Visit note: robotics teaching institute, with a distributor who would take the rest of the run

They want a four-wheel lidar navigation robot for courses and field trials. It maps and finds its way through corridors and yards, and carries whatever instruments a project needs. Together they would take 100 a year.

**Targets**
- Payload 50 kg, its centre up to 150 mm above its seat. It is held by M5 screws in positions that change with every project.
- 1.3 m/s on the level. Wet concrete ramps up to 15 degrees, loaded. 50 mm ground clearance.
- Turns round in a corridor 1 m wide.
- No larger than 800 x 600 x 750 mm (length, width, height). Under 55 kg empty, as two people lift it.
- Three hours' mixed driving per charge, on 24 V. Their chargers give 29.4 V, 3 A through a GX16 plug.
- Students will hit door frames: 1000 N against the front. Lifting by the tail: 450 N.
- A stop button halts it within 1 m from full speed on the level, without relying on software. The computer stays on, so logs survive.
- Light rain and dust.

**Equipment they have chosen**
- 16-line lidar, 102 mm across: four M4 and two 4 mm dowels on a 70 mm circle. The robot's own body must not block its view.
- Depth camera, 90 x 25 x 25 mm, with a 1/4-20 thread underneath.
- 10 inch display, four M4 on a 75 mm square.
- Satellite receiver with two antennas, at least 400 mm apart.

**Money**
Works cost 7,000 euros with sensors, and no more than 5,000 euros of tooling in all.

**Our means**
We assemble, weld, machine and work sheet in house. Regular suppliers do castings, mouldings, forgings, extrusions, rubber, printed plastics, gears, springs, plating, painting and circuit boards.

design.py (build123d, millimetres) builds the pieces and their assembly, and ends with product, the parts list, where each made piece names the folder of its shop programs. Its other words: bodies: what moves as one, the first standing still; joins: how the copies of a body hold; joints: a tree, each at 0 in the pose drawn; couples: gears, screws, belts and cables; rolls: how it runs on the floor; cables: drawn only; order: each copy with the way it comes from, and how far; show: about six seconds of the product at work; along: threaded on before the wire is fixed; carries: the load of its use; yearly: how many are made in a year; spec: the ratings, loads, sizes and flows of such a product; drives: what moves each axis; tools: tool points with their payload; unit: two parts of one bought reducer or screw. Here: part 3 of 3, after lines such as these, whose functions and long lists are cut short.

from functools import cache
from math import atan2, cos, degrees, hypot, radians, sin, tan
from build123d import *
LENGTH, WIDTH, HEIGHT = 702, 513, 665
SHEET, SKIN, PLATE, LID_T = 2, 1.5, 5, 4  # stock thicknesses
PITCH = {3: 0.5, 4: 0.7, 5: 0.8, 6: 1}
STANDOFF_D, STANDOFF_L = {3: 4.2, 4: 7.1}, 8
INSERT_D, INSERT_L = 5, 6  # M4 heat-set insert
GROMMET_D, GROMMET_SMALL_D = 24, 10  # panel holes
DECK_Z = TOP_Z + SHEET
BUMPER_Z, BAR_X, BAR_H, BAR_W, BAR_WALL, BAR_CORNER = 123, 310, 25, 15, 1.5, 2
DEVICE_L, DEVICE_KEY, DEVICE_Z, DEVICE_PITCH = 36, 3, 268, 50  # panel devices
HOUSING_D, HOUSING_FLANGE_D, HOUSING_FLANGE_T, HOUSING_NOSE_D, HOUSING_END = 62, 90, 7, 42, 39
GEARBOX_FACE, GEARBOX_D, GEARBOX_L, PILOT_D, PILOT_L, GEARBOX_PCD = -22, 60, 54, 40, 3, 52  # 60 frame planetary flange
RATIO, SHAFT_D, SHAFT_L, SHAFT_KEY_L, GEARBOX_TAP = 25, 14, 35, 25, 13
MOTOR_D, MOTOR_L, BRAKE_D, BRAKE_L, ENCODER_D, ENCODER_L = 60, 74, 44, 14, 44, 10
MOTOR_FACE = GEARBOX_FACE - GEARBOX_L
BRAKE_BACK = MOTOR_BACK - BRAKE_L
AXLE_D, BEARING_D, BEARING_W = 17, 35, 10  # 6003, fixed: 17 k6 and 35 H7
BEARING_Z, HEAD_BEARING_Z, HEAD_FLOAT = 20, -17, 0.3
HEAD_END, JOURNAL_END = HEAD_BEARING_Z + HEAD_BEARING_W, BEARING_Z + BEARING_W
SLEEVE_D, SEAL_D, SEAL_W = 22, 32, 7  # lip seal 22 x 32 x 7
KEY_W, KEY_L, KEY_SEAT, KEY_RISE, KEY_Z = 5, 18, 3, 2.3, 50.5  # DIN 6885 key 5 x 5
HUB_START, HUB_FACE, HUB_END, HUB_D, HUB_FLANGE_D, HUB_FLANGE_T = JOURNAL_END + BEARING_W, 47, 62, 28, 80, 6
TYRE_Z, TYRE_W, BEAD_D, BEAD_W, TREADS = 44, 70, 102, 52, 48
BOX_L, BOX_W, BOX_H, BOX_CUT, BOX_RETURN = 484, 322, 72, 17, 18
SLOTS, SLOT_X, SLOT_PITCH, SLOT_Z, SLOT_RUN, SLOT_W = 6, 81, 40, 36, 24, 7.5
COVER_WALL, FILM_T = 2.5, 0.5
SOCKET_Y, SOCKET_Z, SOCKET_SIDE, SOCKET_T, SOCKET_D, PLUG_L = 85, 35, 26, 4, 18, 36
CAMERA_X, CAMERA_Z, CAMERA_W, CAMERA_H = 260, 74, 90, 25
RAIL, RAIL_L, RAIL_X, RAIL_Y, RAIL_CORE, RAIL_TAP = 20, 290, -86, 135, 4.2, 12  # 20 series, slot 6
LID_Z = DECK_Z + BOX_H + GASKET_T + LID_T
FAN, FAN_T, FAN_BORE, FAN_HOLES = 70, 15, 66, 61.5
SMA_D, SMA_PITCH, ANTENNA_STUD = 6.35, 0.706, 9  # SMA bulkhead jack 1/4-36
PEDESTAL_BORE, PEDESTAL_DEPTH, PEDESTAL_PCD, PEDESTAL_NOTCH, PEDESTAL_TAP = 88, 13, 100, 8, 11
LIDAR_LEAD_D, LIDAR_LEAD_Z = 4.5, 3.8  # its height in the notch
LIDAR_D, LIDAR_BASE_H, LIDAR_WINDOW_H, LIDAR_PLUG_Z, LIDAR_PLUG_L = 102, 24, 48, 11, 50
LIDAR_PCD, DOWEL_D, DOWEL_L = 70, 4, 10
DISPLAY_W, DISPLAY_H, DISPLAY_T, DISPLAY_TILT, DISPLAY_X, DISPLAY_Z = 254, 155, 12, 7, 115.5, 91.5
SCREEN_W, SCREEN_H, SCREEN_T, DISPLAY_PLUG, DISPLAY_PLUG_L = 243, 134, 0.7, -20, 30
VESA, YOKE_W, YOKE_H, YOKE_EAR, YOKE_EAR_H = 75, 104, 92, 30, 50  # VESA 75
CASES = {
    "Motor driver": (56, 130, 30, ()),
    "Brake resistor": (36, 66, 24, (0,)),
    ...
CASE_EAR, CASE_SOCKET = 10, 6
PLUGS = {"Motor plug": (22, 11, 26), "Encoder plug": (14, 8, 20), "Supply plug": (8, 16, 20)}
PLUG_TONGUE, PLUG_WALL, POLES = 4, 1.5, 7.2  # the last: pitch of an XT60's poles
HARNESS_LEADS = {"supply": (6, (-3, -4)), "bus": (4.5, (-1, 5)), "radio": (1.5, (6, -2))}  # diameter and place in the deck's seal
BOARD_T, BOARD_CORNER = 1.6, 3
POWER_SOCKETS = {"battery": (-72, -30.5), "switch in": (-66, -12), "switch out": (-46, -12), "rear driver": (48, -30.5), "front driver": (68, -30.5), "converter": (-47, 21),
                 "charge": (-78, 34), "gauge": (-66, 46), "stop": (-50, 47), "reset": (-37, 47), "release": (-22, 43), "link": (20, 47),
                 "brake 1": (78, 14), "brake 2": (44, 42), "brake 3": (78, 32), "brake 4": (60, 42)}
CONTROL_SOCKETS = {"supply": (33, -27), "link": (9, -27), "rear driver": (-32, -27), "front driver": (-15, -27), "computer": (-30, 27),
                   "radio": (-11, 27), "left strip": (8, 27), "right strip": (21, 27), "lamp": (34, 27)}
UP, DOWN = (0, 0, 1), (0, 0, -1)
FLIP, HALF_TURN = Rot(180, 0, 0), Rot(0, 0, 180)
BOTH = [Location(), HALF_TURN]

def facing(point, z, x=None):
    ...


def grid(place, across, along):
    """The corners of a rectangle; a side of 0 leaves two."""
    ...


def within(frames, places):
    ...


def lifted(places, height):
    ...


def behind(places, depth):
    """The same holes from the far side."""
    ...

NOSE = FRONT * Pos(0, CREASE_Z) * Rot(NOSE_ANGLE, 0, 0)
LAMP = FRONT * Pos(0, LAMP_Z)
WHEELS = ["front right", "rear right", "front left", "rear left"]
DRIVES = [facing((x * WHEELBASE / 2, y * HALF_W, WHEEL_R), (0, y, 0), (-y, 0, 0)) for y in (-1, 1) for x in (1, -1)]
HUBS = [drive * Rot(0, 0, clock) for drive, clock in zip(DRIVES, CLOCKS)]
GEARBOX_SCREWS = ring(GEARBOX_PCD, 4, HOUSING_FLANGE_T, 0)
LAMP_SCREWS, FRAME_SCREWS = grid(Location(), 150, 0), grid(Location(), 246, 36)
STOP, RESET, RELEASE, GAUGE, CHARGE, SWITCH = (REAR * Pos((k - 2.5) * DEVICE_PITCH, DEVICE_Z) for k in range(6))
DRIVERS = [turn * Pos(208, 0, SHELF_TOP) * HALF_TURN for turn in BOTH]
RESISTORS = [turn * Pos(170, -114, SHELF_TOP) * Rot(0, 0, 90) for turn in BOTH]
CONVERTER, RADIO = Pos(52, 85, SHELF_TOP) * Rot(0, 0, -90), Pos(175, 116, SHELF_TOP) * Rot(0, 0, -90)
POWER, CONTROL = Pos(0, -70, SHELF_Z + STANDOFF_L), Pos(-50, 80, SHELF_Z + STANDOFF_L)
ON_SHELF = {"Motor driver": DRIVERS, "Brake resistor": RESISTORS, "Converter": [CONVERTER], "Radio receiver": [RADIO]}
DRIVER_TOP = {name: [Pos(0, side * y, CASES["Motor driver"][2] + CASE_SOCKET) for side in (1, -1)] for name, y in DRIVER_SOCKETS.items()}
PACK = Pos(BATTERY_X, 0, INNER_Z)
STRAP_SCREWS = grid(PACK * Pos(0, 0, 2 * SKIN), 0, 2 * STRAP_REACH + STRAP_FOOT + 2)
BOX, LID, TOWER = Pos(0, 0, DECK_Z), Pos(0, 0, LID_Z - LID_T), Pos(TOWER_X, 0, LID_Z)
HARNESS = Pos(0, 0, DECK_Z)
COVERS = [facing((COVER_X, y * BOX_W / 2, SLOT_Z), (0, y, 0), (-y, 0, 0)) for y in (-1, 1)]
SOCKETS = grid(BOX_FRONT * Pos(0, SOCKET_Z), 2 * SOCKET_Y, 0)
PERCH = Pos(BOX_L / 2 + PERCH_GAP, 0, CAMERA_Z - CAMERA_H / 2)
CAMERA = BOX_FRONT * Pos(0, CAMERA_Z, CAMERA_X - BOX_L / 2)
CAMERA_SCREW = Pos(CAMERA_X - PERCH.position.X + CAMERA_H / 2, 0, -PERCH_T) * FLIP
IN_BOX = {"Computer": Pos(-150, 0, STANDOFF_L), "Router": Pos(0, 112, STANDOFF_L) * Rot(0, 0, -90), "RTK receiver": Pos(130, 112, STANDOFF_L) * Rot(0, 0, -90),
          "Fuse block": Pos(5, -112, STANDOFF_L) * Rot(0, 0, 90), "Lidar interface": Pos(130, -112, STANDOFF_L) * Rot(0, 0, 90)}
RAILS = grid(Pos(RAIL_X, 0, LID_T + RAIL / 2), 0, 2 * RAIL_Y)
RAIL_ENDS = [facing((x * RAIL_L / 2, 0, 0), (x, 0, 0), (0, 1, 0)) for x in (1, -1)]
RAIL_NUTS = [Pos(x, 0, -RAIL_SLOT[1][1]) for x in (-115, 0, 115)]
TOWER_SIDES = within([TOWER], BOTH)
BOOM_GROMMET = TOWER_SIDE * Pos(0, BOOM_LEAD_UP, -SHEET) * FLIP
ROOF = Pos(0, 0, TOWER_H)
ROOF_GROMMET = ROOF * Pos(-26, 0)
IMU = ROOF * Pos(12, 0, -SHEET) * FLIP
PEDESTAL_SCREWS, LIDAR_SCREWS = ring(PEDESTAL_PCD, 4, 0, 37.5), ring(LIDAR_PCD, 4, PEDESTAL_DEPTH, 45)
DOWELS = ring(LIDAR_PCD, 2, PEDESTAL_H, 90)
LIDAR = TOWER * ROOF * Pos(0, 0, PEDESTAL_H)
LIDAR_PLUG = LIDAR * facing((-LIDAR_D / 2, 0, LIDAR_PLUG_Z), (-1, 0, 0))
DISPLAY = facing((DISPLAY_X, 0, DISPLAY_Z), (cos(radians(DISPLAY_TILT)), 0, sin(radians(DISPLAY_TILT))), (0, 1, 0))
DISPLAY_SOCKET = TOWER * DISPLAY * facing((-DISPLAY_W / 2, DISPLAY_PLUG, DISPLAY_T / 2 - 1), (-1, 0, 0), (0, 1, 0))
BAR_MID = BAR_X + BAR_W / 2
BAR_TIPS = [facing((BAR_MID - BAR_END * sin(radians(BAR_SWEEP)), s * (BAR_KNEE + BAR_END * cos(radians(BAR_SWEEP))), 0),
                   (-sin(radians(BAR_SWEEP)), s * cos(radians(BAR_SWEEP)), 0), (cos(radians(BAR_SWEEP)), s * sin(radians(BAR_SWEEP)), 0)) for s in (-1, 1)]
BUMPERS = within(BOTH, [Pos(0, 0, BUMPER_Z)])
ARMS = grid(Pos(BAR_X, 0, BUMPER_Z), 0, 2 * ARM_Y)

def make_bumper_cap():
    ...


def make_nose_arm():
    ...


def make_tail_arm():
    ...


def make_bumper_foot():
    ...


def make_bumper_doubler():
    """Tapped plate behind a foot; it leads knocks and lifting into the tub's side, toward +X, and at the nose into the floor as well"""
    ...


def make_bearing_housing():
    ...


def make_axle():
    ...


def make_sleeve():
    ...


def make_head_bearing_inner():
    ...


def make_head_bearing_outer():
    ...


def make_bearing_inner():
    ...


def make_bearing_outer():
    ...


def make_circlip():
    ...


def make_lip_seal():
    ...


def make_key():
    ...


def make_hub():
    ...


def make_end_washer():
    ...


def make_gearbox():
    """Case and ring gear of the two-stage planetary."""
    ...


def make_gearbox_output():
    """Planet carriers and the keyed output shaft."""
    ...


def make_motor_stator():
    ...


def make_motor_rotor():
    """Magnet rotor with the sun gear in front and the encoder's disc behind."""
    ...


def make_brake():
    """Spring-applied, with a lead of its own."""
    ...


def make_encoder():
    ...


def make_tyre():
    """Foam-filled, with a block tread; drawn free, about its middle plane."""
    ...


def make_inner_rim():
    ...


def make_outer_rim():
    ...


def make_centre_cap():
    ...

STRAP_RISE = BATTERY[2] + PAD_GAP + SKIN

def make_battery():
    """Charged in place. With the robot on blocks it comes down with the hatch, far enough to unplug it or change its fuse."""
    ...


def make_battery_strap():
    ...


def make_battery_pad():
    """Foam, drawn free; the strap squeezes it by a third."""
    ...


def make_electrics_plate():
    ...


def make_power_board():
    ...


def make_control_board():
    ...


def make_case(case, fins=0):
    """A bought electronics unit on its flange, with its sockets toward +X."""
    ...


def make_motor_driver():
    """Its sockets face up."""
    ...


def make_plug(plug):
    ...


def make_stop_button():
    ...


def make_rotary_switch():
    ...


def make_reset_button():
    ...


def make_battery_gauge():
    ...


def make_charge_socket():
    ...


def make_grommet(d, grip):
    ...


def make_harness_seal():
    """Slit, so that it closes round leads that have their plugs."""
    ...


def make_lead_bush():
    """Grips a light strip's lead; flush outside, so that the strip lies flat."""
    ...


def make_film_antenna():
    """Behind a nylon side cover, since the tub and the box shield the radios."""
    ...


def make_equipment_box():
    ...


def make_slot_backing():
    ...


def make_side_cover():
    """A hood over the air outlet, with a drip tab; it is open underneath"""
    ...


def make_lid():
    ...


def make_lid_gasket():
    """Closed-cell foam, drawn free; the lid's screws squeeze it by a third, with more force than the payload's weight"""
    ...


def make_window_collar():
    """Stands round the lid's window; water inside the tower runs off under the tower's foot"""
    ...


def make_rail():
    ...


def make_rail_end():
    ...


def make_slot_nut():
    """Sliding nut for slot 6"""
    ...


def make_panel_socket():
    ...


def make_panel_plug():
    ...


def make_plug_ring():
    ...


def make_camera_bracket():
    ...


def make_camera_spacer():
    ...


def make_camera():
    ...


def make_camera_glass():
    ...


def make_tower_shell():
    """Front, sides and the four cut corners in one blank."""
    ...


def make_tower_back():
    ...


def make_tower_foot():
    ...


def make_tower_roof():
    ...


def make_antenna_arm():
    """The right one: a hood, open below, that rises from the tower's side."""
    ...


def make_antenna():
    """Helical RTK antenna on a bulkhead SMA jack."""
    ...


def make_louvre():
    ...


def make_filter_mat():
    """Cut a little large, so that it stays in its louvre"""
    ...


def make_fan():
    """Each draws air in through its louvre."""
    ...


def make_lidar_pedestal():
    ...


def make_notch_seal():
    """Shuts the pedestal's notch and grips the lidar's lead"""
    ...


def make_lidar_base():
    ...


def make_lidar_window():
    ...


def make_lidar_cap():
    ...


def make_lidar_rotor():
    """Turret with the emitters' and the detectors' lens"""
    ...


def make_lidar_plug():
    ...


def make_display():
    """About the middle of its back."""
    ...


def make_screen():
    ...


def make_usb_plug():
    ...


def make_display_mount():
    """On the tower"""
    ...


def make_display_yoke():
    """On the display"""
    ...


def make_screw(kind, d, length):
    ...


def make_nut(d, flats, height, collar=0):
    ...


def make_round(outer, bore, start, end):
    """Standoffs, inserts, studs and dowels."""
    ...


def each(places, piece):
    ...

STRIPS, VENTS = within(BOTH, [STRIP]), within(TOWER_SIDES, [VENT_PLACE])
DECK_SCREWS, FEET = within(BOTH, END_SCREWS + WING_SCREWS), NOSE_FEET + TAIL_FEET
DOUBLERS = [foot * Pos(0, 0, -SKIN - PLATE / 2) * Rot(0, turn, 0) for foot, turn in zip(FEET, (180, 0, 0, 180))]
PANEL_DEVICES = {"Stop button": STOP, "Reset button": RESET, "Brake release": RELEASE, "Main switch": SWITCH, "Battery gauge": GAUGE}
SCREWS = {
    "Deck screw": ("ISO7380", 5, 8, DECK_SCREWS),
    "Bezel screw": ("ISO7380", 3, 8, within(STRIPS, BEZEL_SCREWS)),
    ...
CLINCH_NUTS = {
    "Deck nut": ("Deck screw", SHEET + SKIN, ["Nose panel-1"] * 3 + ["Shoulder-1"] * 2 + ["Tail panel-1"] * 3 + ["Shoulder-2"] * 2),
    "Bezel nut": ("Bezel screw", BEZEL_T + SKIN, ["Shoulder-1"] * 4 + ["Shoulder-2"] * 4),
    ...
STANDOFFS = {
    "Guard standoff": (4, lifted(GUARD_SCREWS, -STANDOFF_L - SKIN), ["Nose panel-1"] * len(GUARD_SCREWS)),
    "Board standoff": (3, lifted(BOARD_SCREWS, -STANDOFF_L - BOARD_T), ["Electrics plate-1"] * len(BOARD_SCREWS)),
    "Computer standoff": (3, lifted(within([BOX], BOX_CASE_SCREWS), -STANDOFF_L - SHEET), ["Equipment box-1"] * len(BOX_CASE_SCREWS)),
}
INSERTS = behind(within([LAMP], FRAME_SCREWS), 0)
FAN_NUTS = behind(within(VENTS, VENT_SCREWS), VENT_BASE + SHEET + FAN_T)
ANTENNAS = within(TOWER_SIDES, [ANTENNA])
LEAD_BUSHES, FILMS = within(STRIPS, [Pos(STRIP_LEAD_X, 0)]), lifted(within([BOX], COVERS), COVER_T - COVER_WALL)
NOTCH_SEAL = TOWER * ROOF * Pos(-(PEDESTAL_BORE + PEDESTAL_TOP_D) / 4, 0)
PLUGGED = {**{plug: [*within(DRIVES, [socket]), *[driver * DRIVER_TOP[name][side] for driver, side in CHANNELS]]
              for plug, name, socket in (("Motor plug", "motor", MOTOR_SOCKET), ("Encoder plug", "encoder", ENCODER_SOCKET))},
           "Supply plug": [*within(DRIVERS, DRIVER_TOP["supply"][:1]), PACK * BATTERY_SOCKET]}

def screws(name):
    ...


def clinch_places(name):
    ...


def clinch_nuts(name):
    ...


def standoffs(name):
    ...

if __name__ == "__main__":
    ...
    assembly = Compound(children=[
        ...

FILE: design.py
        *each(within(BUMPERS, BAR_TIPS), make_bumper_cap()),  # Bumper cap
        *each(ARMS, make_nose_arm()),  # Nose arm
        *each(within([HALF_TURN], ARMS), make_tail_arm()),  # Tail arm
        *each(FEET, make_bumper_foot()),  # Bumper foot
        *each(DOUBLERS, make_bumper_doubler()),  # Bumper doubler
        *each(DRIVES, make_bearing_housing()),  # Bearing housing
        *each(lifted(DRIVES, BEARING_Z), make_bearing_outer()),  # Bearing outer ring
        *each(lifted(HUBS, BEARING_Z), make_bearing_inner()),  # Bearing inner ring
        *each(lifted(DRIVES, HEAD_BEARING_Z), make_head_bearing_outer()),  # Head bearing outer ring
        *each(lifted(HUBS, HEAD_BEARING_Z), make_head_bearing_inner()),  # Head bearing inner ring
        *each(lifted(HUBS, JOURNAL_END), make_sleeve()),  # Sleeve
        *each(lifted(DRIVES, BEARING_Z), make_circlip()),  # Circlip
        *each(lifted(DRIVES, HOUSING_END - SEAL_W - 0.5), make_lip_seal()),  # Lip seal
        *each(HUBS, make_axle()),  # Axle
        *each(within(HUBS, [Pos(AXLE_D / 2 - KEY_SEAT, 0, KEY_Z)]), make_key()),  # Key
        *each(HUBS, make_hub()),  # Hub
        *each(lifted(HUBS, HUB_END), make_end_washer()),  # End washer
        *each(DRIVES, make_gearbox()),  # Gearbox
        *each(HUBS, make_gearbox_output()),  # Gearbox output
        *each(DRIVES, make_motor_stator()),  # Motor stator
        *each(DRIVES, make_motor_rotor()),  # Motor rotor
        *each(lifted(DRIVES, BRAKE_BACK), make_brake()),  # Brake
        *each(DRIVES, make_encoder()),  # Encoder
        *each(lifted(HUBS, TYRE_Z), make_tyre()),  # Tyre
        *each(HUBS, make_inner_rim()),  # Inner rim
        *each(HUBS, make_outer_rim()),  # Outer rim
        *each(HUBS, make_centre_cap()),  # Centre cap
        PACK * make_battery(),  # Battery-1
        PACK * Pos(0, 0, STRAP_RISE - SKIN) * make_battery_pad(),  # Battery pad-1
        PACK * make_battery_strap(),  # Battery strap-1
        *each(lifted(STRAP_SCREWS, -2 * SKIN), make_round(5, 0, 0, 12)),  # Strap stud
        *each(STRAP_SCREWS, make_nut(5, 8, 4.7, 1.5)),  # Strap nut
        Location() * make_electrics_plate(),  # Electrics plate-1
        *each(DRIVERS, make_motor_driver()),  # Motor driver
        *each(RESISTORS, make_case("Brake resistor", 6)),  # Brake resistor
        *each(PLUGGED["Motor plug"], make_plug("Motor plug")),  # Motor plug
        *each(PLUGGED["Encoder plug"], make_plug("Encoder plug")),  # Encoder plug
        *each(PLUGGED["Supply plug"], make_plug("Supply plug")),  # Supply plug
        CONVERTER * make_case("Converter", 6),  # Converter-1
        RADIO * make_case("Radio receiver"),  # Radio receiver-1
        POWER * make_power_board(),  # Power board-1
        CONTROL * make_control_board(),  # Control board-1
        TOWER * ROOF_GROMMET * make_grommet(GROMMET_D, SHEET),  # Grommet-1
        HARNESS * make_harness_seal(),  # Harness seal-1
        *each(LEAD_BUSHES, make_lead_bush()),  # Lead bush
        *each(within(TOWER_SIDES, [BOOM_GROMMET]), make_grommet(GROMMET_SMALL_D, SHEET)),  # Antenna grommet
        STOP * make_stop_button(),  # Stop button-1
        RESET * make_reset_button(),  # Reset button-1
        RELEASE * make_rotary_switch(),  # Brake release-1
        SWITCH * make_rotary_switch(),  # Main switch-1
        GAUGE * make_battery_gauge(),  # Battery gauge-1
        CHARGE * make_charge_socket(),  # Charge socket-1
        *each(behind(PANEL_DEVICES.values(), SKIN), make_nut(22, 27, 5)),  # Panel nut
        *each(behind([CHARGE], SKIN), make_nut(16, 19, 3)),  # Charge nut
        BOX * make_equipment_box(),  # Equipment box-1
        *each([BOX * facing((SLOT_X, y * (BOX_W / 2 - SHEET), SLOT_Z), (0, y, 0), (1, 0, 0)) for y in (-1, 1)], make_slot_backing()),  # Slot backing
        *each(within([BOX], COVERS), make_side_cover()),  # Side cover
        *each(FILMS, make_film_antenna()),  # Film antenna
        BOX * IN_BOX["Computer"] * make_case("Computer", 14),  # Computer-1
        BOX * IN_BOX["Router"] * make_case("Router"),  # Router-1
        BOX * IN_BOX["RTK receiver"] * make_case("RTK receiver"),  # RTK receiver-1
        BOX * IN_BOX["Fuse block"] * make_case("Fuse block"),  # Fuse block-1
        BOX * IN_BOX["Lidar interface"] * make_case("Lidar interface"),  # Lidar interface-1
        *each(within([BOX], SOCKETS), make_panel_socket()),  # Panel socket
        *each(within([BOX], SOCKETS), make_panel_plug()),  # Panel plug
        *each(lifted(within([BOX], SOCKETS), 10), make_plug_ring()),  # Plug ring
        BOX * PERCH * make_camera_spacer(),  # Camera spacer-1
        BOX * PERCH * make_camera_bracket(),  # Camera bracket-1
        BOX * CAMERA * make_camera(),  # Camera-1
        BOX * CAMERA * Pos(0, 0, CAMERA_H - 1.5) * make_camera_glass(),  # Camera glass-1
        BOX * PERCH * CAMERA_SCREW * make_screw("ISO7380", 6.35, 12.7),  # Camera screw-1
        BOX * Pos(0, 0, BOX_H) * make_lid_gasket(),  # Lid gasket-1
        LID * make_lid(),  # Lid-1
        TOWER * make_window_collar(),  # Window collar-1
        *each(within([LID], RAILS), make_rail()),  # Rail
        *each(within([LID], within(RAILS, RAIL_ENDS)), make_rail_end()),  # Rail end
        *each(within([LID], within(RAILS, RAIL_NUTS)), make_slot_nut()),  # Slot nut
        TOWER * make_tower_shell(),  # Tower shell-1
        TOWER * make_tower_back(),  # Tower back-1
        TOWER * make_tower_foot(),  # Tower foot-1
        TOWER * make_tower_roof(),  # Tower roof-1
        *each(TOWER_SIDES, make_antenna_arm()),  # Antenna arm
        *each(ANTENNAS, make_antenna()),  # Antenna
        *each(behind(ANTENNAS, SHEET), make_nut(SMA_D, 8, 2)),  # Antenna nut
        *each(VENTS, make_louvre()),  # Louvre
        *each(VENTS, make_filter_mat()),  # Filter mat
        *each(behind(VENTS, SHEET), make_fan()),  # Fan
        *each(FAN_NUTS, make_nut(4, 7, 3.2, 1.8)),  # Fan nut
        TOWER * IMU * make_case("Inertial unit"),  # Inertial unit-1
        TOWER * ROOF * make_lidar_pedestal(),  # Lidar pedestal-1
        NOTCH_SEAL * make_notch_seal(),  # Notch seal-1
        *each(within([TOWER * ROOF], lifted(DOWELS, 4 - DOWEL_L)), make_round(DOWEL_D, 0, 0, DOWEL_L)),  # Dowel
        LIDAR * make_lidar_base(),  # Lidar base-1
        LIDAR * Pos(0, 0, LIDAR_BASE_H) * make_lidar_window(),  # Lidar window-1
        LIDAR * Pos(0, 0, LIDAR_BASE_H + LIDAR_WINDOW_H) * make_lidar_cap(),  # Lidar cap-1
        LIDAR * Pos(0, 0, LIDAR_BASE_H) * make_lidar_rotor(),  # Lidar rotor-1
        LIDAR_PLUG * make_lidar_plug(),  # Lidar plug-1
        TOWER * make_display_mount(),  # Display mount-1
        TOWER * make_display_yoke(),  # Display yoke-1
        TOWER * DISPLAY * make_display(),  # Display-1
        TOWER * DISPLAY * Pos(0, 2, DISPLAY_T) * make_screen(),  # Screen-1
        DISPLAY_SOCKET * make_usb_plug(),  # Display plug-1
        *each(INSERTS, make_round(INSERT_D, 4, -INSERT_L, 0)),  # Insert
        *screws("Deck screw"),  # Deck screw
        *screws("Bezel screw"),  # Bezel screw
        *screws("Lamp screw"),  # Lamp screw
        *screws("Guard screw"),  # Guard screw
        *screws("Bumper screw"),  # Bumper screw
        *screws("Gearbox screw"),  # Gearbox screw
        *screws("Housing screw"),  # Housing screw
        *screws("Axle screw"),  # Axle screw
        *screws("Wheel screw"),  # Wheel screw
        *screws("Cap screw"),  # Cap screw
        *screws("Hatch screw"),  # Hatch screw
        *screws("Plate screw"),  # Plate screw
        *screws("Unit screw"),  # Unit screw
        *screws("Box screw"),  # Box screw
        *screws("Computer screw"),  # Computer screw
        *screws("Cover screw"),  # Cover screw
        *screws("Socket screw"),  # Socket screw
        *screws("Bracket screw"),  # Bracket screw
        *screws("Lid screw"),  # Lid screw
        *screws("Rail screw"),  # Rail screw
        *screws("Rail end screw"),  # Rail end screw
        *screws("Tower screw"),  # Tower screw
        *screws("Vent screw"),  # Vent screw
        *screws("Pedestal screw"),  # Pedestal screw
        *screws("Lidar screw"),  # Lidar screw
        *screws("Inertial screw"),  # Inertial screw
        *screws("Mount screw"),  # Mount screw
        *screws("Display screw"),  # Display screw
        *screws("Yoke screw"),  # Yoke screw
        *clinch_nuts("Deck nut"),  # Deck nut
        *clinch_nuts("Bezel nut"),  # Bezel nut
        *clinch_nuts("Hatch nut"),  # Hatch nut
        *clinch_nuts("Plate nut"),  # Plate nut
        *clinch_nuts("Unit nut"),  # Unit nut
        *clinch_nuts("Box nut"),  # Box nut
        *clinch_nuts("Cover nut"),  # Cover nut
        *clinch_nuts("Socket nut"),  # Socket nut
        *clinch_nuts("Bracket nut"),  # Bracket nut
        *clinch_nuts("Lid nut"),  # Lid nut
        *clinch_nuts("Tower nut"),  # Tower nut
        *clinch_nuts("Inertial nut"),  # Inertial nut
        *clinch_nuts("Mount nut"),  # Mount nut
        *clinch_nuts("Yoke nut"),  # Yoke nut
        *standoffs("Guard standoff"),  # Guard standoff
        *standoffs("Board standoff"),  # Board standoff
        *standoffs("Computer standoff"),  # Computer standoff
    ])


# ---------------------------------------------------------------- joins and order of assembly
def named(piece, *numbers):
    return [f"{piece}-{n}" for n in numbers]


def first(piece, count):
    return named(piece, *range(1, count + 1))


def way(place, local=UP):
    return [round(v, 4) for v in (place * Pos(*local)).position - place.position]


def put(copies, direction=UP, travel=150):
    return {"put": copies.split(", ") if isinstance(copies, str) else copies, "from": list(direction), "travel": travel}


def steer(copies, *moves):
    return {"put": copies.split(", "), "path": [list(move) for move in moves]}


def group(name, *steps):
    return {"group": name, "steps": list(steps)}


def fit(piece, places=None, among=None, travel=None, side=UP, then=()):
    """One step for each direction from which the copies of a fastener come; then: its further way out of a closed room."""
    if piece in SCREWS:
        places, travel = SCREWS[piece][3], travel or SCREWS[piece][2] + 5
    elif piece in CLINCH_NUTS:
        places = clinch_places(piece)
    elif piece in STANDOFFS:
        places, side = STANDOFFS[piece][1], DOWN
    steps, travel = {}, travel or 12
    for k in among or range(len(places)):
        steps.setdefault(tuple(way(places[k], side)), []).append(f"{piece}-{k + 1}")
    return [steer(", ".join(copies), [travel * v for v in direction], *then) if then else put(copies, direction, travel) for direction, copies in steps.items()]


def share(k, count):
    return range(k * count, (k + 1) * count)


def pairs(kind, these, those):
    return [[a, b, kind] for a, b in zip(these, those * (len(these) if len(those) == 1 else 1))]


def twice(copies):
    return [copy for copy in copies for _ in range(2)]


GEARMOTOR_PARTS = ("Gearbox", "Gearbox output", "Motor stator", "Motor rotor", "Brake", "Encoder")


def drive_steps(k):
    """One wheel drive: built on the bench, pushed through the tub's side, then given its hub."""
    n, out, inside = k + 1, way(DRIVES[k]), way(DRIVES[k], DOWN)
    return [group(f"drive {n}", put(f"Bearing housing-{n}"),
                  put(f"Bearing outer ring-{n}, Bearing inner ring-{n}", inside, 60), put(f"Circlip-{n}", inside, 50),
                  group(f"axle {n}", put(f"Axle-{n}"), put(f"Head bearing outer ring-{n}, Head bearing inner ring-{n}", inside, 20)), put(f"@axle {n}", inside, 100),
                  put(f"Lip seal-{n}", out, 40), put(f"Sleeve-{n}", out, 40), put([f"{part}-{n}" for part in GEARMOTOR_PARTS], inside, 45), *fit("Gearbox screw", among=share(k, 4))),
            put(f"@drive {n}", out, 240), *fit("Housing screw", among=share(k, 4)),
            put(f"Key-{n}", way(HUBS[k], (1, 0, 0)), 20), put(f"Hub-{n}", out, 40), put(f"End washer-{n}", out, 20), *fit("Axle screw", among=[k])]


def wheel_steps(k):
    n, out = k + 1, way(DRIVES[k])
    return [group(f"wheel {n}", put(f"Inner rim-{n}"), put(f"Tyre-{n}", out, 60), put(f"Outer rim-{n}", out, 40), put(f"Centre cap-{n}", out, 30), *fit("Cap screw", among=share(k, 4))),
            put(f"@wheel {n}", out, 80), *fit("Wheel screw", among=share(k, 4))]


def bumper_steps(k, arm):
    n, back, foot = k + 1, way(BOTH[k], (-1, 0, 0)), FEET[2 * k]
    return [group(f"bumper {n}", put(f"Bumper bar-{n}"), put(first(arm, 2), back, 50), put(named("Bumper foot", 2 * n - 1, 2 * n), back, 50),
                  put(f"Bumper rubber-{n}", way(BOTH[k], (1, 0, 0)), 60), *fit("Bumper cap", within(BUMPERS, BAR_TIPS), share(k, 2), 25)),
            put(f"@bumper {n}", way(foot), 80), *fit("Bumper screw", among=share(k, 8), travel=100)]


def strip_steps(k):
    n, out = k + 1, way(STRIPS[k])
    return [*fit("Lead bush", LEAD_BUSHES, [k], 110, DOWN, then=[(0, 0, 80)]), put(f"LED strip-{n}", out, 30), put(f"Strip bezel-{n}", out, 30), put(f"Strip diffuser-{n}", out, 30), *fit("Bezel screw", among=share(k, 4))]


def tower_side_steps(k):
    n, vent = k + 1, VENTS[k]
    return [group(f"louvre {n}", put(f"Louvre-{n}"), *fit("Filter mat", VENTS, [k], 20, DOWN)),
            steer(f"@louvre {n}", way(vent, (0, 0, 10)), (0, 0, -110)), *fit("Vent screw", among=share(k, 4)), steer(f"Fan-{n}", way(vent, (0, 0, -50)), (0, 0, -130)),
            *fit("Fan nut", FAN_NUTS, share(k, 4), 35, then=[(0, 0, -130)]), put(f"Antenna-{n}", UP, 30), put(f"Antenna nut-{n}", DOWN, 40)]


FORWARD, BACKWARD, LEFT, RIGHT = (1, 0, 0), (-1, 0, 0), (0, 1, 0), (0, -1, 0)
ORDER = [
    put("Tub-1"),
    steer("Drive plate-1, Drive plate-2", (0, 40, 0), (0, 0, 240)), steer("Drive plate-3, Drive plate-4", (0, -40, 0), (0, 0, 240)),
    *[step for k in range(2) for step in (group(f"ledge {k + 1}", put(f"Battery ledge-{k + 1}"), put(f"Strap stud-{2 - k}", DOWN, 20), *fit("Hatch nut", among=(1 - k, 3 - k))),
                                          steer(f"@ledge {k + 1}", (0, 60 * k - 30, 0), (0, 0, 240)))],
    *[step for k in range(2) for step in (group(f"channel {k + 1}", put(f"Cross member-{k + 1}"), *fit("Plate nut", among=share(k, 2))), put(f"@channel {k + 1}", (2 * k - 1, 0, 0), 200))],
    group("nose", put("Nose panel-1"), *fit("Bumper doubler", FEET, share(0, 2), 90, DOWN), *fit("Deck nut", among=range(3)), *fit("Guard standoff")), put("@nose", FORWARD, 80),

    group("tail", put("Tail panel-1"), *fit("Bumper doubler", FEET, share(1, 2), 90, DOWN), *fit("Deck nut", among=range(5, 8))), put("@tail", BACKWARD, 80),
    *[step for k in range(2) for step in (group(f"shoulder {k + 1}", put(f"Shoulder-{k + 1}"), *fit("Deck nut", among=(3 + 5 * k, 4 + 5 * k)), *fit("Bezel nut", among=share(k, 4))),
                                          put(f"@shoulder {k + 1}", way(STRIPS[k]), 60))],
    put("Nose guard-1", way(NOSE), 60), *fit("Guard screw"), *bumper_steps(0, "Nose arm"), *bumper_steps(1, "Tail arm"),
    *[step for k in range(4) for step in drive_steps(k)],
    put("Lamp-1, Lamp lens-1", FORWARD, 40), group("frame", put("Lamp frame-1"), *fit("Insert", INSERTS)), put("@frame", FORWARD, 40), *fit("Lamp screw", travel=55, then=[(0, 0, 80)]),
    *strip_steps(0), *strip_steps(1),
    put([f"{device}-1" for device in (*PANEL_DEVICES, "Charge socket")], BACKWARD, 60), put([*first("Panel nut", len(PANEL_DEVICES)), "Charge nut-1"], FORWARD, 45),
    group("strap", put("Battery strap-1"), put("Battery pad-1", DOWN, 100)), put("@strap", UP, 250), put(first("Strap nut", 2), UP, 20),
    group("electrics", put("Electrics plate-1"), *fit("Unit nut"), *fit("Board standoff"),
          put([*[copy for case, places in ON_SHELF.items() for copy in first(case, len(places))], "Power board-1", "Control board-1"], UP, 50), *fit("Unit screw")),
    put("@electrics", UP, 150), *fit("Plate screw"),
    group("pack", put("Battery tray-1"), put("Battery-1", UP, 40)), put("@pack", DOWN, 120), *fit("Hatch screw"),
    *[put(first(plug, len(places)), UP, 170) for plug, places in PLUGGED.items()],
    *[step for k in range(4) for step in wheel_steps(k)],
    group("deck", put("Deck-1"), *fit("Box nut"), put("Harness seal-1", UP, 20)), put("@deck", UP, 50), *fit("Deck screw"),
    group("box", put("Equipment box-1"), *[step for nut in ("Cover nut", "Socket nut", "Bracket nut") for step in fit(nut, travel=30, then=[(0, 0, 70)])],
          *fit("Lid nut", among=range(0, 8, 2), then=[(0, 25, 0), (0, 0, 40)]), *fit("Lid nut", among=range(1, 8, 2), then=[(0, -25, 0), (0, 0, 40)]), *fit("Computer standoff"),
          steer("Slot backing-1", (0, 30, 0), (0, 0, 80)), steer("Slot backing-2", (0, -30, 0), (0, 0, 80)),
          *[step for k, out in enumerate((RIGHT, LEFT)) for step in (group(f"cover {k + 1}", put(f"Side cover-{k + 1}"), *fit("Film antenna", FILMS, [k], 20, DOWN)), put(f"@cover {k + 1}", out, 30))], *fit("Cover screw"),
          put(first("Panel socket", 2), FORWARD, 40), *fit("Socket screw")),
    put("@box", UP, 50), *fit("Box screw"), put([f"{case}-1" for case in IN_BOX], UP, 90), *fit("Computer screw"),
    group("tower", put("Tower shell-1"), *fit("Mount nut"), put("Tower back-1", BACKWARD, 50), put("Antenna arm-1", RIGHT, 50), put("Antenna arm-2", LEFT, 50),
          group("roof", put("Tower roof-1"), *fit("Inertial nut")), put("@roof", UP, 50), group("foot", put("Tower foot-1"), *fit("Tower nut")), put("@foot", DOWN, 50),
          put("Grommet-1", UP, 20), *fit("Antenna grommet", within(TOWER_SIDES, [BOOM_GROMMET])), *tower_side_steps(0), *tower_side_steps(1), put("Inertial unit-1", DOWN, 220), *fit("Inertial screw"),
          group("lidar", put("Lidar pedestal-1"), put(first("Dowel", 2), UP, 20), put("Notch seal-1", DOWN, 20),
                put("Lidar base-1, Lidar window-1, Lidar cap-1, Lidar rotor-1, Lidar plug-1", UP, 30), *fit("Lidar screw")),
          put("@lidar", UP, 40), *fit("Pedestal screw")),
    put("Lid gasket-1", UP, 20),
    group("top", put("Lid-1"), put("Window collar-1", UP, 20),
          *[step for k in range(2) for step in (group(f"rail {k + 1}", put(f"Rail-{k + 1}"), *[put(f"Slot nut-{3 * k + j}", FORWARD, RAIL_L) for j in (1, 2, 3)],
                                                      *fit("Rail end", within(RAILS, RAIL_ENDS), share(k, 2)), *fit("Rail end screw", among=share(k, 2))), put(f"@rail {k + 1}", UP, 40))],
          *fit("Rail screw"), put("@tower", UP, 40), *fit("Tower screw")),
    put("@top", UP, 60), *fit("Lid screw"),
    group("camera", put("Camera bracket-1"), put("Camera-1, Camera glass-1", UP, 30), put("Camera screw-1", DOWN, 30)), put("Camera spacer-1", FORWARD, 50), put("@camera", FORWARD, 60), *fit("Bracket screw"),
    put("Panel plug-1, Plug ring-1", FORWARD, 50), put("Panel plug-2, Plug ring-2", FORWARD, 50),
    group("mount", put("Display mount-1"), *fit("Yoke nut")), put("@mount", FORWARD, 80), *fit("Mount screw"),
    group("display", put("Display-1, Screen-1"), put("Display yoke-1", way(DISPLAY, DOWN), 40), *fit("Display screw")), put("@display", way(DISPLAY), 80), *fit("Yoke screw"),
    put("Display plug-1", RIGHT, 30),
]
JOINS = [
    # MIG on the steel, stitched along the long seams; spot welds on the battery ledges; TIG on the aluminium tower and on the box's corners
    # Every screw is set with threadlocker, which no join names
    *pairs("weld", ["Nose panel-1", "Tail panel-1", *first("Battery ledge", 2), *first("Shoulder", 2), *first("Drive plate", 4), *first("Bumper doubler", 4)], ["Tub-1"]),
    *pairs("weld", first("Drive plate", 4), named("Cross member", 2, 1, 2, 1)),
    *pairs("weld", first("Bumper doubler", 4), twice(["Nose panel-1", "Tail panel-1"])),
    *pairs("weld", first("Nose arm", 2) + first("Tail arm", 2), twice(first("Bumper bar", 2))),
    *pairs("weld", first("Nose arm", 2) + first("Tail arm", 2), first("Bumper foot", 4)),
    *pairs("weld", ["Tower back-1", "Tower foot-1", "Tower roof-1", *first("Antenna arm", 2)], ["Tower shell-1"]),
    *[join for name, (*_, sheets) in (CLINCH_NUTS | STANDOFFS).items() for join in pairs("press", first(name, len(sheets)), sheets)],
    *pairs("press", first("Strap stud", 2), named("Battery ledge", 2, 1)),
    *pairs("press", first("Insert", 4), ["Lamp frame-1"]),  # melted in hot
    *pairs("press", first("Dowel", 2), ["Lidar pedestal-1"]),
    *pairs("press", first("Bearing outer ring", 4) + first("Head bearing outer ring", 4), 2 * first("Bearing housing", 4)),  # the head bearing's ring may creep along its seat
    *pairs("press", first("Bearing inner ring", 4) + first("Head bearing inner ring", 4), 2 * first("Axle", 4)),
    *pairs("press", first("Tyre", 4), first("Inner rim", 4)),
    *pairs("press", first("Lip seal", 4), first("Bearing housing", 4)),
    *pairs("snap", first("Circlip", 4), first("Bearing housing", 4)),
    *pairs("snap", ["Grommet-1", "Harness seal-1", *first("Antenna grommet", 2)], ["Tower roof-1", "Deck-1"] + ["Tower shell-1"] * 2),
    *pairs("glue", first("Bumper rubber", 2), first("Bumper bar", 2)),
    *pairs("glue", first("Bumper cap", 4), twice(first("Bumper bar", 2))),
    *pairs("glue", first("LED strip", 2) + first("Lead bush", 2), 2 * first("Shoulder", 2)),
    *pairs("glue", first("Film antenna", 2), first("Side cover", 2)),
    *pairs("glue", first("Strip diffuser", 2), first("Strip bezel", 2)),  # elastic: neutral-cure silicone
    *pairs("glue", first("Slot backing", 2), ["Equipment box-1"]),
    *pairs("press", first("Filter mat", 2), first("Louvre", 2)),
    ["Lid gasket-1", "Equipment box-1", "glue"], ["Window collar-1", "Lid-1", "glue"], ["Notch seal-1", "Lidar pedestal-1", "glue"],
    ["Battery pad-1", "Battery strap-1", "glue"], ["Lamp lens-1", "Lamp-1", "glue"], ["Screen-1", "Display-1", "glue"],
    *pairs("press", [*first("Panel plug", 2), "Display plug-1"], [*first("Panel socket", 2), "Display-1"]),  # held by locking rings and contact springs
    *[join for plug, unit in (("Motor plug", "Motor stator"), ("Encoder plug", "Encoder")) for join in pairs("press", first(plug, 8), first(unit, 4) + 2 * first("Motor driver", 2))],
    *pairs("press", first("Supply plug", 3), [*first("Motor driver", 2), "Battery-1"]),
]


# ---------------------------------------------------------------- cables inside
BEND = 3.4  # radius over diameter


def cable(d, colour, *corners, bend=BEND):
    """Straight runs through the corners, each corner rounded."""
    points = [Vector(corner) for corner in corners]
    runs = [(b - a).normalized() for a, b in zip(points, points[1:])]
    through = [(points[0], runs[0])]
    for corner, u, v in zip(points[1:], runs, runs[1:]):
        back = bend * d * tan(radians(u.get_angle(v)) / 2)
        through += [(corner - u * back, u), (corner + v * back, v)]
    through.append((points[-1], runs[-1]))
    return {"d": d, "finish": f"{colour} rubber", "through": [["chassis", [round(c, 2) for c in p], [round(c, 4) for c in u]] for p, u in through]}


def twin(d, *corners):
    """Two single cores side by side, from the poles of one XT60 to those of another."""
    run = Vector(corners[-1]) - Vector(corners[0])
    side = Vector(-run.Y / run.X, 1).normalized()
    shifts = [Vector(LEFT), *[side] * (len(corners) - 2), Vector(LEFT)]
    return [cable(d, colour, *[Vector(corner) + shift * s * POLES / 2 for corner, shift in zip(corners, shifts)]) for s, colour in ((1, "red"), (-1, "black"))]


def arch(start, end, z, *via):
    """From the last point of start upright to the height z, level through the points via, and upright to the last point of end."""
    return [*start, *[Vector(x, y, z) for x, y in ((start[-1].X, start[-1].Y), *via, (end[-1].X, end[-1].Y))], *end[::-1]]


def onto(start, end, z, *via):
    """Up to the height z, level through the points via, and on into a socket that faces sideways."""
    return [*start, *[Vector(x, y, z) for x, y in ((start[-1].X, start[-1].Y), *via)], *end[::-1]]


def port(place, case, k, out=0):
    """A unit's socket, or a point so far in front of it."""
    depth, _, height, sockets = CASES[case]
    return (place * Pos(depth / 2 + CASE_SOCKET + out, sockets[k], height / 2)).position


def leaving(place, case, k, out):
    return [port(place, case, k), port(place, case, k, out)]


def power(name):
    """The top of an upright socket, as are control, driver and plug_back."""
    return [(POWER * Pos(*POWER_SOCKETS[name], BOARD_T + SOCKET_H.get(name.split()[-1], 10))).position]


def control(name):
    return [(CONTROL * Pos(*CONTROL_SOCKETS[name], BOARD_T + (11 if name == "supply" else 7))).position]


def driver(k, name):
    return [(DRIVERS[k] * DRIVER_TOP[name][0]).position]


def plug_back(plug, k):
    return [(PLUGGED[plug][k] * Pos(0, 0, PLUGS[plug][2])).position]


def behind_device(place, aside=0):
    return [(place * Pos(aside, 0, -DEVICE_L - out)).position for out in (0, 24)]


def brake_lead(k):
    """Out of the brake, slanting toward the robot's middle."""
    place = DRIVES[k] * Rot(0, 0, 36 if k in (0, 3) else -36)
    return [(place * Pos(0, BRAKE_D / 2 + out, BRAKE_BACK + BRAKE_L / 2)).position for out in (0, 6)]


def through_deck(name, z):
    """The point at the height z in the box, over a lead's hole in the deck's seal."""
    return in_box(*HARNESS_LEADS[name][1], z)


def strip_lead(k):
    return [(LEAD_BUSHES[k] * Pos(0, 0, out)).position for out in (0, -75)]


def in_box(x, y, z):
    return Vector(x, y, DECK_Z + z)


def boxed(case, k, out=18):
    return leaving(BOX * IN_BOX[case], case, k, out)


def to_film(k):
    return [(FILMS[k] * Pos(37 - 74 * k, 0, -out)).position for out in (50, FILM_T)]


def antenna_lead(k):
    side = TOWER_SIDES[k]
    wall, stud = (side * BOOM_GROMMET), (ANTENNAS[k] * Pos(0, 0, -ANTENNA_STUD)).position
    inside, outside = (wall * Pos(0, 0, 35)).position, (wall * Pos(0, 0, -20)).position
    start, knee = boxed("RTK receiver", 1 + k, 30 - 15 * k)
    return cable(2.8, "black", start, knee, (knee.X, knee.Y, 385), (95, knee.Y, 402), (202, knee.Y, 428), (inside.X, inside.Y, 448 - 8 * k), inside, outside, stud - (0, 0, 11), stud)


def fan_lead(k):
    corner = (VENTS[k] * Pos((2 * k - 1) * 33, -22, -SHEET - FAN_T)).position
    start, knee = boxed("Fuse block", 2 + 2 * k, 16)
    y = (2 * k - 1) * 68
    return cable(2.5, "red", start, knee, (knee.X + 8, knee.Y + 12, 352 + 6 * k), (corner.X, y, 352 + 6 * k), (corner.X, y, corner.Z), corner)


SOCKET_H = {"battery": 16, "driver": 16, "release": 13, "in": 4, "out": 4, "stop": 6, "reset": 6, "link": 7}
LIDAR_LEAD = (LIDAR_PLUG * Pos(0, 0, LIDAR_PLUG_L)).position
PLUG_TIPS, PLUG_BACKS = ([(BOX * socket * Pos(0, 0, z)).position for socket in SOCKETS] for z in (PLUG_L, -16))
# Rails. Battery 25.9 V 20 Ah with a 40 A fuse and BMS -> power board -> main switch -> switched 24 V; 27 A at most, on single cores of 6 mm2.
#   Motor rail, 22 A at most: through two relays in series, the second bridged by a precharge resistor, to two drivers, each set to 20 A, on single
#     cores of 4 mm2. A motor takes 11 A rated and 16 A at its peak, and its thermistor turns it down when hot. What a full pack can't take in
#     braking goes to each driver's resistor. The control board reads the rail before and after it closes the first relay, and so finds a welded one.
#   Stop circuit, 24 V, fused 0.5 A: stop button and brake release in series feed a latch that only the reset button sets. When it drops, the
#     drivers' run inputs fall and they ramp down at 1 m/s2; 1.5 s later a relay cuts the motor rail and the brakes, with no help from software.
#     The button's second contact goes to the control board, which drops its commands. The computer stays on.
#   Brakes, 4 x 0.2 A from the battery, fused 2 A: through two contacts in series on the power board, each on a lead of its own. The release
#     switch lifts them for pushing, also with the main switch off or, when the pack is flat, on the charger; it locks the drives out meanwhile.
#   12 V 10 A from the converter (fused 7.5 A at 24 V), 6 A drawn: control board, lamp and light strips; through the deck to the fuse block, and
#     from it computer, router, lidar interface and both fans. 5 V and 3.3 V are made on the control board.
#   Charging, 29.4 V 3 A: socket -> diode -> 5 A fuse -> battery, with the main switch on or off. The fuses on the boards reset themselves.
# Each motor has a power cable (3 x 1.5 mm2) and an encoder, Hall and thermistor cable to its driver. CAN joins the control board to both drivers,
# with the run signal, and to the computer; the radio receiver's three cores are 5 V, ground and S.BUS. The lesser supply leads have both poles in
# one jacket: 2 x 0.75 mm2 at 5.5 and 6 across. The lidar's data go through its interface and the router to the computer.
# RTK receiver, inertial unit, camera and display hang on the computer's USB; all four antennas have coaxial leads.
# Air: both fans blow in through filters, down the lid's window, along the box and over the computer, and out under the two side covers.
# The leads into the tower and through the deck have slack to lift lid or deck by 90, the battery's to lower it by 110, and unplug them.
# Plugs are drawn at the gearmotors, the drivers and the battery; the other leads end at their sockets, with a straight run for the plug
CABLES = [
    *twin(5.5, *arch(power("battery"), plug_back("Supply plug", 2), 286, (-25, -55))),
    *[cable(5.5, "red", *onto(power(stud), behind_device(SWITCH, aside), 208)) for stud, aside in (("switch in", -4), ("switch out", 4))],
    *twin(4.5, *arch(power("front driver"), plug_back("Supply plug", 0), 270)),
    *twin(4.5, *arch(power("rear driver"), plug_back("Supply plug", 1), 244)),
    *[cable(d, colour, *arch(plug_back(plug, k), plug_back(plug, k + 4), z)) for plug, d, colour, z in (("Motor plug", 7.5, "black", 262), ("Encoder plug", 6, "grey", 252)) for k in range(4)],
    *[cable(4, "blue", *arch(power(f"brake {k + 1}"), brake_lead(k), *route)) for k, route in enumerate([[210], [210, (-30, -35)], [210], [216]])],
    *[cable(5.5, "white", *arch(driver(k, "resistor"), leaving(RESISTORS[k], "Brake resistor", 0, 20), 238)) for k in range(2)],
    cable(5.5, "red", *onto(power("charge"), behind_device(CHARGE), 228)),
    cable(5, "yellow", *onto(power("stop"), behind_device(STOP), 214)),
    cable(3.5, "yellow", *onto(power("reset"), behind_device(RESET), 202)),
    cable(5, "yellow", *onto(power("release"), behind_device(RELEASE), 232)),
    cable(3.5, "black", *onto(power("gauge"), behind_device(GAUGE), 278)),
    cable(5.5, "yellow", *arch(power("link"), control("link"), 212)),
    cable(6, "red", *arch(power("converter"), leaving(CONVERTER, "Converter", 0, 24), 236)),
    cable(4.5, "red", *arch(control("supply"), leaving(CONVERTER, "Converter", 1, 20), 220)),
    cable(4.5, "green", *arch(control("front driver"), driver(0, "bus"), 264)),
    cable(4.5, "green", *arch(control("rear driver"), driver(1, "bus"), 234)),
    cable(3.5, "grey", *arch(control("radio"), leaving(RADIO, "Radio receiver", 0, 16), 208)),
    cable(3, "black", *onto(control("lamp"), [(LAMP * Pos(0, 0, z)).position for z in (-6, -30)], 212)),
    *[cable(3, "black", *onto(control(name), strip_lead(k), 202)) for k, name in enumerate(("right strip", "left strip"))],
    cable(HARNESS_LEADS["supply"][0], "red", *arch(leaving(CONVERTER, "Converter", 2, 24), [*boxed("Fuse block", 3, 10), through_deck("supply", 24)], 254, (55, -45))),
    cable(HARNESS_LEADS["bus"][0], "green", *arch(control("computer"), [*boxed("Computer", 3), through_deck("bus", 31)], 230, (0, 60))),
    cable(HARNESS_LEADS["radio"][0], "grey", *arch(leaving(RADIO, "Radio receiver", 1, 12), [*to_film(0)[::-1], through_deck("radio", 52)], 270, (70, 95))),
    cable(4, "red", *boxed("Fuse block", 5, 20), port(BOX * IN_BOX["Computer"], "Computer", 0)),
    cable(3, "red", boxed("Fuse block", 1)[0], boxed("Router", 3)[0]),
    cable(3, "red", *boxed("Fuse block", 0, 22), *boxed("Lidar interface", 2, 14)[::-1]),
    cable(5, "blue", port(BOX * IN_BOX["Computer"], "Computer", 5), *boxed("Router", 1, 30)[::-1]),
    cable(5, "blue", *boxed("Router", 2, 30), in_box(50, 15, 28), *boxed("Lidar interface", 1, 40)[::-1]),
    cable(4, "black", *boxed("Computer", 6), in_box(60, 58, 40), *boxed("RTK receiver", 0, 26)[::-1]),
    cable(3.5, "black", *boxed("Computer", 4), in_box(-20, 30, 47), in_box(198, 18, 47), in_box(198, 0, 200), *[port(TOWER * IMU, "Inertial unit", 0, out) for out in (15, 0)]),
    cable(3.5, "black", *boxed("Computer", 1), in_box(-20, -48, 38), in_box(170, -56, 38), PLUG_BACKS[0] - (24, 0, 0), PLUG_BACKS[0]),
    cable(3.5, "black", *boxed("Computer", 2), in_box(-20, -30, 41), in_box(165, 12, 36), PLUG_BACKS[1] - (24, 0, 0), PLUG_BACKS[1]),
    cable(1.5, "grey", *boxed("Router", 0, 6), in_box(-66, 72, 30), *to_film(1)),
    *[lead(k) for lead in (antenna_lead, fan_lead) for k in range(2)],
    cable(LIDAR_LEAD_D, "black", *boxed("Lidar interface", 0, 45), (152, -33, 392), (92, -33, 425), (190, -20, 478), (128, 0, 515),
          *[(x, 0, NOTCH_SEAL.position.Z + LIDAR_LEAD_Z) for x in (128, LIDAR_LEAD.X - 19)], LIDAR_LEAD - (19, 0, 0), LIDAR_LEAD, bend=3.01),
    cable(4, "black", (DISPLAY_SOCKET * Pos(0, 0, DISPLAY_PLUG_L)).position, (264, -186, 442), (262, -222, 423), (268, -100, 368), (273, -54, 343), (298, -56, 332), PLUG_TIPS[0] + (19, 0, 0), PLUG_TIPS[0], bend=3.05),
    cable(3.5, "black", PLUG_TIPS[1], PLUG_TIPS[1] + (13, 0, 0), (291, 60, 332), (266, 60, 334), (266, 60, 370), (266, CAMERA_W / 2, 370), bend=3.05),
]


# ---------------------------------------------------------------- product
STEEL, SHEET_ALU, BAR_ALU = "mild steel S235", "aluminium 5052-H32", "aluminium 6061-T6"
BLACK, WHITE = "black paint", "#eceee6 paint"
MADE = {
    (STEEL, BLACK): ["Tub", "Nose panel", "Tail panel", "Shoulder", "Drive plate", "Cross member", "Battery tray", "Battery ledge", "Battery strap", "Nose guard", "Bumper bar", "Nose arm", "Tail arm",
                     "Bumper foot", "Bumper doubler"],
    (SHEET_ALU, WHITE): ["Deck", "Tower shell", "Tower back", "Tower foot", "Tower roof", "Antenna arm"],
    (SHEET_ALU, BLACK): ["Equipment box", "Lid", "Display mount", "Display yoke", "Strip bezel"],
    (SHEET_ALU, "aluminium"): ["Electrics plate", "Rail end"],
    (BAR_ALU, "aluminium"): ["Bearing housing", "Outer rim", "Camera bracket", "Lidar pedestal"],
    (BAR_ALU, BLACK): ["Inner rim"],
    (BAR_ALU, "polished aluminium"): ["Centre cap"],
    ("aluminium 6063-T6", "aluminium"): ["Rail"],
    ("steel C45", "blackened steel"): ["Axle", "Hub"],
    ("stainless steel 304", "stainless steel"): ["Sleeve", "End washer"],
    ("acrylic", "#eeeefa plastic"): ["Strip diffuser", "Slot backing"],
    ("PA12", "black plastic"): ["Lamp frame", "Bumper cap", "Side cover", "Louvre", "Camera spacer"],
    ("foam", "black foam"): ["Lid gasket"],
    ("FR4", "green"): ["Power board", "Control board"],
}
GEARMOTOR = "brushless motor 24 V 200 W 3000 rpm with planetary gearbox 25:1, power-off brake 0.45 N m 5 W, 500-line encoder and winding thermistor"
LIDAR_UNIT, LAMP_UNIT, DISPLAY_UNIT = "16-line lidar 12 V 10 W with its motor and plug", "LED light bar 12 V 6 W", "10 inch USB-C display 5 V 5 W"
CAMERA_UNIT, PLUG_UNIT = "stereo depth camera 90 x 25 x 25, USB 5 V 3 W", "sealed USB-C plug with locking ring"


def bought(name, finish, grams, material="aluminium", **more):
    return {"bought": name, "finish": finish, "material": material, "grams": grams, **more}


def thread(places, d, depth, pitch=None, male=False):
    return [{"male": male, "d": d, "pitch": pitch or PITCH[d], "from": list(place.position), "to": list((place * Pos(0, 0, -depth)).position)} for place in places]


def nut(name, d, pitch, height):
    return {"bought": name, "finish": "nickel", "material": "brass", "threads": thread([Pos(0, 0, height)], d, height, pitch)}


def device(name, finish, grams, d=22):
    return bought(name, finish, grams, "PA6", threads=thread([Location()], d, 14, 1, True))


PIECES = {
    **{name: {"folder": name.lower().replace(" ", "_"), "material": material, "finish": finish} for (material, finish), names in MADE.items() for name in names},
    **{name: {"bought": f"{kind} M{d}x{length}", "finish": "blackened steel" if name in ("Lid screw", "Vent screw", "Bumper screw", "Guard screw") else "stainless steel"} for name, (kind, d, length, _) in SCREWS.items()},
    **{name: {"bought": f"CLINCH M{SCREWS[screw][1]}"} for name, (screw, *_) in CLINCH_NUTS.items()},
    **{name: {"bought": f"STANDOFF M{d}x{STANDOFF_L}"} for name, (d, *_) in STANDOFFS.items()},
    "Insert": {"bought": f"INSERT M4x{INSERT_L}"}, "Dowel": {"bought": f"ISO2338 {DOWEL_D}x{DOWEL_L}"}, "Fan nut": {"bought": "ISO10511 M4"},
    "Strap stud": {"bought": "STUD M5x12"}, "Strap nut": {"bought": "ISO7040 M5"},
    "Bearing inner ring": {"bought": "BEARING 6003"}, "Bearing outer ring": {"bought": "BEARING 6003"},
    "Head bearing inner ring": {"bought": "BEARING 6805"}, "Head bearing outer ring": {"bought": "BEARING 6805"},
    "Circlip": bought("circlip DIN 472 35 x 1.5", "blackened steel", 3, "spring steel", flexible=True),
    "Lip seal": bought("shaft lip seal 22 x 32 x 7", "black rubber", 5, "rubber NBR"),
    "Key": bought("parallel key DIN 6885 A 5 x 5 x 18", "steel", 3, "steel C45"),
    "Gearbox": bought(GEARMOTOR, "steel", 490, "steel", threads=thread(lifted(GEARBOX_SCREWS, GEARBOX_FACE - HOUSING_FLANGE_T), 5, GEARBOX_TAP)),
    "Gearbox output": bought(GEARMOTOR, "steel", 270, "steel"),
    "Motor stator": bought(GEARMOTOR, BLACK, 640, "steel"),
    "Motor rotor": bought(GEARMOTOR, "steel", 220, "steel"),
    "Brake": bought(GEARMOTOR, "steel", 110, "steel"),
    "Encoder": bought(GEARMOTOR, "black plastic", 30, "PA6"),
    "Tyre": bought("foam-filled tyre 2.80/2.50-4", "#26262a rubber", 800, "rubber"),
    "Bumper rubber": bought("D-section bumper strip 25 x 28, self-adhesive", "#2c2c30 rubber", 200, "rubber EPDM"),
    "LED strip": bought("LED strip 12 V 3 W, self-adhesive", "white plastic", 8, "PET"),
    "Lamp": bought(LAMP_UNIT, "aluminium", 140, threads=thread(behind(LAMP_SCREWS, 0), 4, 6)),
    "Lamp lens": bought(LAMP_UNIT, "#e8ecf8 plastic", 12, "PC"),
    "Battery": bought("lithium-ion battery pack 25.9 V 20 Ah with 40 A BMS protection, thermistor and 40 A blade fuse", "#2850a0 plastic", 3600, "ABS"),
    "Battery pad": bought("foam pad 6 mm, self-adhesive", "dark grey foam", 3, "foam"),
    "Motor driver": bought("two-channel brushless motor driver 24 V 2 x 15 A (30 A peak) with brake chopper, run input and CAN", BLACK, 260),
    "Brake resistor": bought("aluminium-clad brake resistor 6.8 ohm 100 W", "aluminium", 100),
    "Motor plug": bought("keyed motor plug, 3 poles, 20 A", "black plastic", 6, "PA6"),
    "Encoder plug": bought("keyed encoder and Hall plug, 12 poles", "grey plastic", 2, "PA6"),
    "Supply plug": bought("XT60 plug", "yellow plastic", 4, "PA6"),
    "Converter": bought("DC-DC converter 24 V to 12 V 10 A", "aluminium", 220),
    "Radio receiver": bought("2.4 GHz radio receiver 5 V, S.BUS", "black plastic", 15, "ABS"),
    "Computer": bought("fanless computer 12 V 25 W with CAN port", "dark grey paint", 900),
    "Router": bought("industrial router 12 V 4 W", "dark grey paint", 140),
    "RTK receiver": bought("two-antenna RTK receiver, USB 5 V 1 W", "aluminium", 100),
    "Lidar interface": bought("lidar interface box 12 V 1 W", "aluminium", 100),
    "Fuse block": bought("five-way blade fuse block 12 V 10 A", "black plastic", 70, "PA6"),
    "Inertial unit": bought("inertial unit, USB 5 V 0.3 W", "red paint", 25),
    "Stop button": device("latching emergency stop button 22 mm, two normally closed contacts, 24 V 3 A", "red plastic", 50),
    "Reset button": device("push button 22 mm, normally open, 24 V 3 A", "#2030c0 plastic", 25),
    "Brake release": device("rotary switch 22 mm, one normally open and one normally closed contact, 24 V 3 A", "black plastic", 35),
    "Main switch": device("rotary battery switch 22 mm, 24 V 40 A", "black plastic", 60),
    "Battery gauge": device("battery gauge 22 mm, 24 V 0.1 W", "black plastic", 20),
    "Charge socket": device("GX16 charge socket 29.4 V 5 A", "nickel", 15, 16),
    "Panel nut": nut("panel nut M22 x 1", 22, 1, 5), "Charge nut": nut("panel nut M16 x 1", 16, 1, 3), "Antenna nut": nut("SMA bulkhead nut 1/4-36", SMA_D, SMA_PITCH, 2),
    "Grommet": bought("grommet 24 mm for 2 mm sheet", "black rubber", 1, "rubber EPDM"),
    "Harness seal": bought("slit cable seal 24 mm for three leads", "black rubber", 3, "rubber EPDM"),
    "Notch seal": bought("slit cable insert 8 x 8 for a 4.5 mm lead", "black rubber", 0.5, "rubber EPDM"),
    "Window collar": bought("rubber strip 3 x 8, self-adhesive", "black rubber", 16, "rubber EPDM"),
    "Filter mat": bought("open-cell filter mat 2 mm, cut to size", "dark grey foam", 0.3, "foam"),
    "Lead bush": bought("flush cable bush 6 mm for a 3 mm lead", "black rubber", 0.3, "rubber EPDM"),
    "Film antenna": bought("film antenna 2.4 GHz, self-adhesive", "black plastic", 1, "PET"),
    "Antenna grommet": bought("grommet 10 mm for 2 mm sheet", "black rubber", 0.4, "rubber EPDM"),
    "Slot nut": bought("slot nut M5 for slot 6", "zinc steel", 2, "steel", threads=thread([Pos(0, 0, 3.4)], 5, 4.4)),
    "Panel socket": bought("flanged USB-C panel socket with spring lid", "black plastic", 18, "PA6"),
    "Panel plug": bought(PLUG_UNIT, "black plastic", 8, "PA6"), "Plug ring": bought(PLUG_UNIT, "#2030c0 plastic", 1, "PA6"),
    "Camera": bought(CAMERA_UNIT, "aluminium", 68, threads=thread([facing((0, -CAMERA_H / 2, CAMERA_H / 2), RIGHT)], 6.35, 8, 1.27)),
    "Camera glass": bought(CAMERA_UNIT, "#1c1210 plastic", 4, "PC"),
    "Camera screw": bought("button screw 1/4-20 x 1/2", "stainless steel", 4, "stainless steel 304", threads=thread([Location()], 6.35, 12.7, 1.27, True)),
    "Antenna": bought("helical RTK antenna with SMA jack", "#1e1c26 plastic", 30, "ASA", threads=thread([Location()], SMA_D, ANTENNA_STUD, SMA_PITCH, True)),
    "Fan": bought("fan 70 x 15, 12 V 1.5 W", "black plastic", 45, "PBT-GF30"),
    "Lidar base": bought(LIDAR_UNIT, "aluminium", 420, threads=thread(behind(LIDAR_SCREWS, PEDESTAL_DEPTH), 4, 8)),
    "Lidar window": bought(LIDAR_UNIT, "#0c2458 plastic", 55, "PC"), "Lidar cap": bought(LIDAR_UNIT, "aluminium", 120),
    "Lidar rotor": bought(LIDAR_UNIT, BLACK, 380), "Lidar plug": bought(LIDAR_UNIT, "black plastic", 10, "PVC"),
    "Display": bought(DISPLAY_UNIT, "#1c1c22 paint", 420, threads=thread(grid(FLIP, VESA, VESA), 4, 6)),
    "Screen": bought(DISPLAY_UNIT, "#30261c plastic", 50, "glass"),
    "Display plug": bought("USB-C plug, moulded on its lead", "black plastic", 4, "PVC"),
}
PIECES["Lid"]["finish"], PIECES["Guard standoff"]["finish"] = "#303036 paint", "blackened steel"


def wheel_copies(k):
    n = k + 1
    return [*[f"{piece}-{n}" for piece in ("Tyre", "Inner rim", "Outer rim", "Centre cap", "Hub", "Axle", "Key", "End washer", "Axle screw", "Gearbox output",
                                           "Bearing inner ring", "Head bearing inner ring", "Sleeve")],
            *[f"{piece}-{j + 1}" for piece in ("Wheel screw", "Cap screw") for j in share(k, 4)]]


product = {
    "name": "LAUGV-50A four-wheel lidar navigation robot",
    "yearly": 100,
    "pieces": PIECES,
    "bodies": {"chassis": ["Tub-1"], **{f"{wheel} wheel": wheel_copies(k) for k, wheel in enumerate(WHEELS)},
               **{f"{wheel} rotor": [f"Motor rotor-{k + 1}"] for k, wheel in enumerate(WHEELS)}, "lidar turret": ["Lidar rotor-1"]},
    "joins": JOINS,
    "joints": [*[{"name": f"{wheel} {part}", "type": "hinge", "on": "chassis", "moves": f"{wheel} {part}", "at": list((drive * Pos(0, 0, z)).position), "axis": LEFT}
                 for part, z in (("wheel", TYRE_Z), ("rotor", MOTOR_FACE)) for wheel, drive in zip(WHEELS, DRIVES)],
               {"name": "lidar", "type": "hinge", "on": "chassis", "moves": "lidar turret", "at": list(LIDAR.position), "axis": UP}],
    "couples": [{"follows": f"{wheel} rotor", "drive": f"{wheel} wheel", "ratio": RATIO, "between": [f"Motor rotor-{k + 1}", f"Gearbox output-{k + 1}"], "unit": True} for k, wheel in enumerate(WHEELS)],
    # 0.64 N m x 25 x 0.9 gives 14 N m rated; the drivers limit the peak. 120 rpm at the wheel is 1.3 m/s; reverse is capped at 0.5 m/s, ramps at 1 m/s2.
    # With 50 kg aboard, 15 degrees asks 14 N m of the lower wheels if the upper ones give nothing, and a turn on the spot 9 to 13, on dry concrete briefly 16.
    # Load chart: the load's centre lies at most 150 over the rails. Loaded so, the centre of mass is 108 ahead of the rear axle and 374 high: it tips at
    # 16 degrees backward and 26 forward, and a ramp takes 6 of these. So the loaded robot climbs nose first to 8 degrees, and from there to 15 keeps
    # its nose downhill; the inertial unit watches this. If the brakes fall in at speed, the rear pair gives 215 to 240 N, short of the 270 N that lift the
    # front
    "drives": [*[{"joint": f"{wheel} wheel", "by": [f"Motor stator-{k + 1}", f"Motor rotor-{k + 1}"], "rated": 14, "peak": 20, "speed": 720, "brake": True} for k, wheel in enumerate(WHEELS)],
               {"joint": "lidar", "by": ["Lidar base-1", "Lidar rotor-1"], "rated": 0.02, "peak": 0.05, "speed": 3600}],
    "rolls": {"along": FORWARD, "wheels": [[f"{wheel} wheel", f"Tyre-{k + 1}"] for k, wheel in enumerate(WHEELS)]},
    "tools": [{"on": "Lid-1", "at": [RAIL_X, 0, LID_Z + RAIL], "payload_kg": 50}],
    "carries": [{"on": first("Rail", 2), "newtons": 500}],
    "cables": CABLES,
    "order": ORDER,
    "show": [{"move": {"lidar": 720}, "seconds": 1}, {"light": True, "seconds": 0.5}, {"move": {"roll": 700, "lidar": 2880}, "seconds": 2.5},
             {"move": {"roll": 0, "lidar": 5040}, "seconds": 2.5}],
    "spec": {"size": [LENGTH, WIDTH, HEIGHT], "grams": 40000, "volts": 24, "watts": 640, "run_hours": 3,
             "loads": [{"joint": f"{wheel} wheel", "newton_metres": 20} for wheel in WHEELS] + [
                 {"on": "Bumper bar-1", "newtons": 1000, "way": BACKWARD, "at": [BAR_X + BAR_W, 0, BUMPER_Z]},
                 {"on": "Bumper bar-2", "newtons": 450, "way": UP, "at": [-BAR_MID, 0, BUMPER_Z]}]},
}
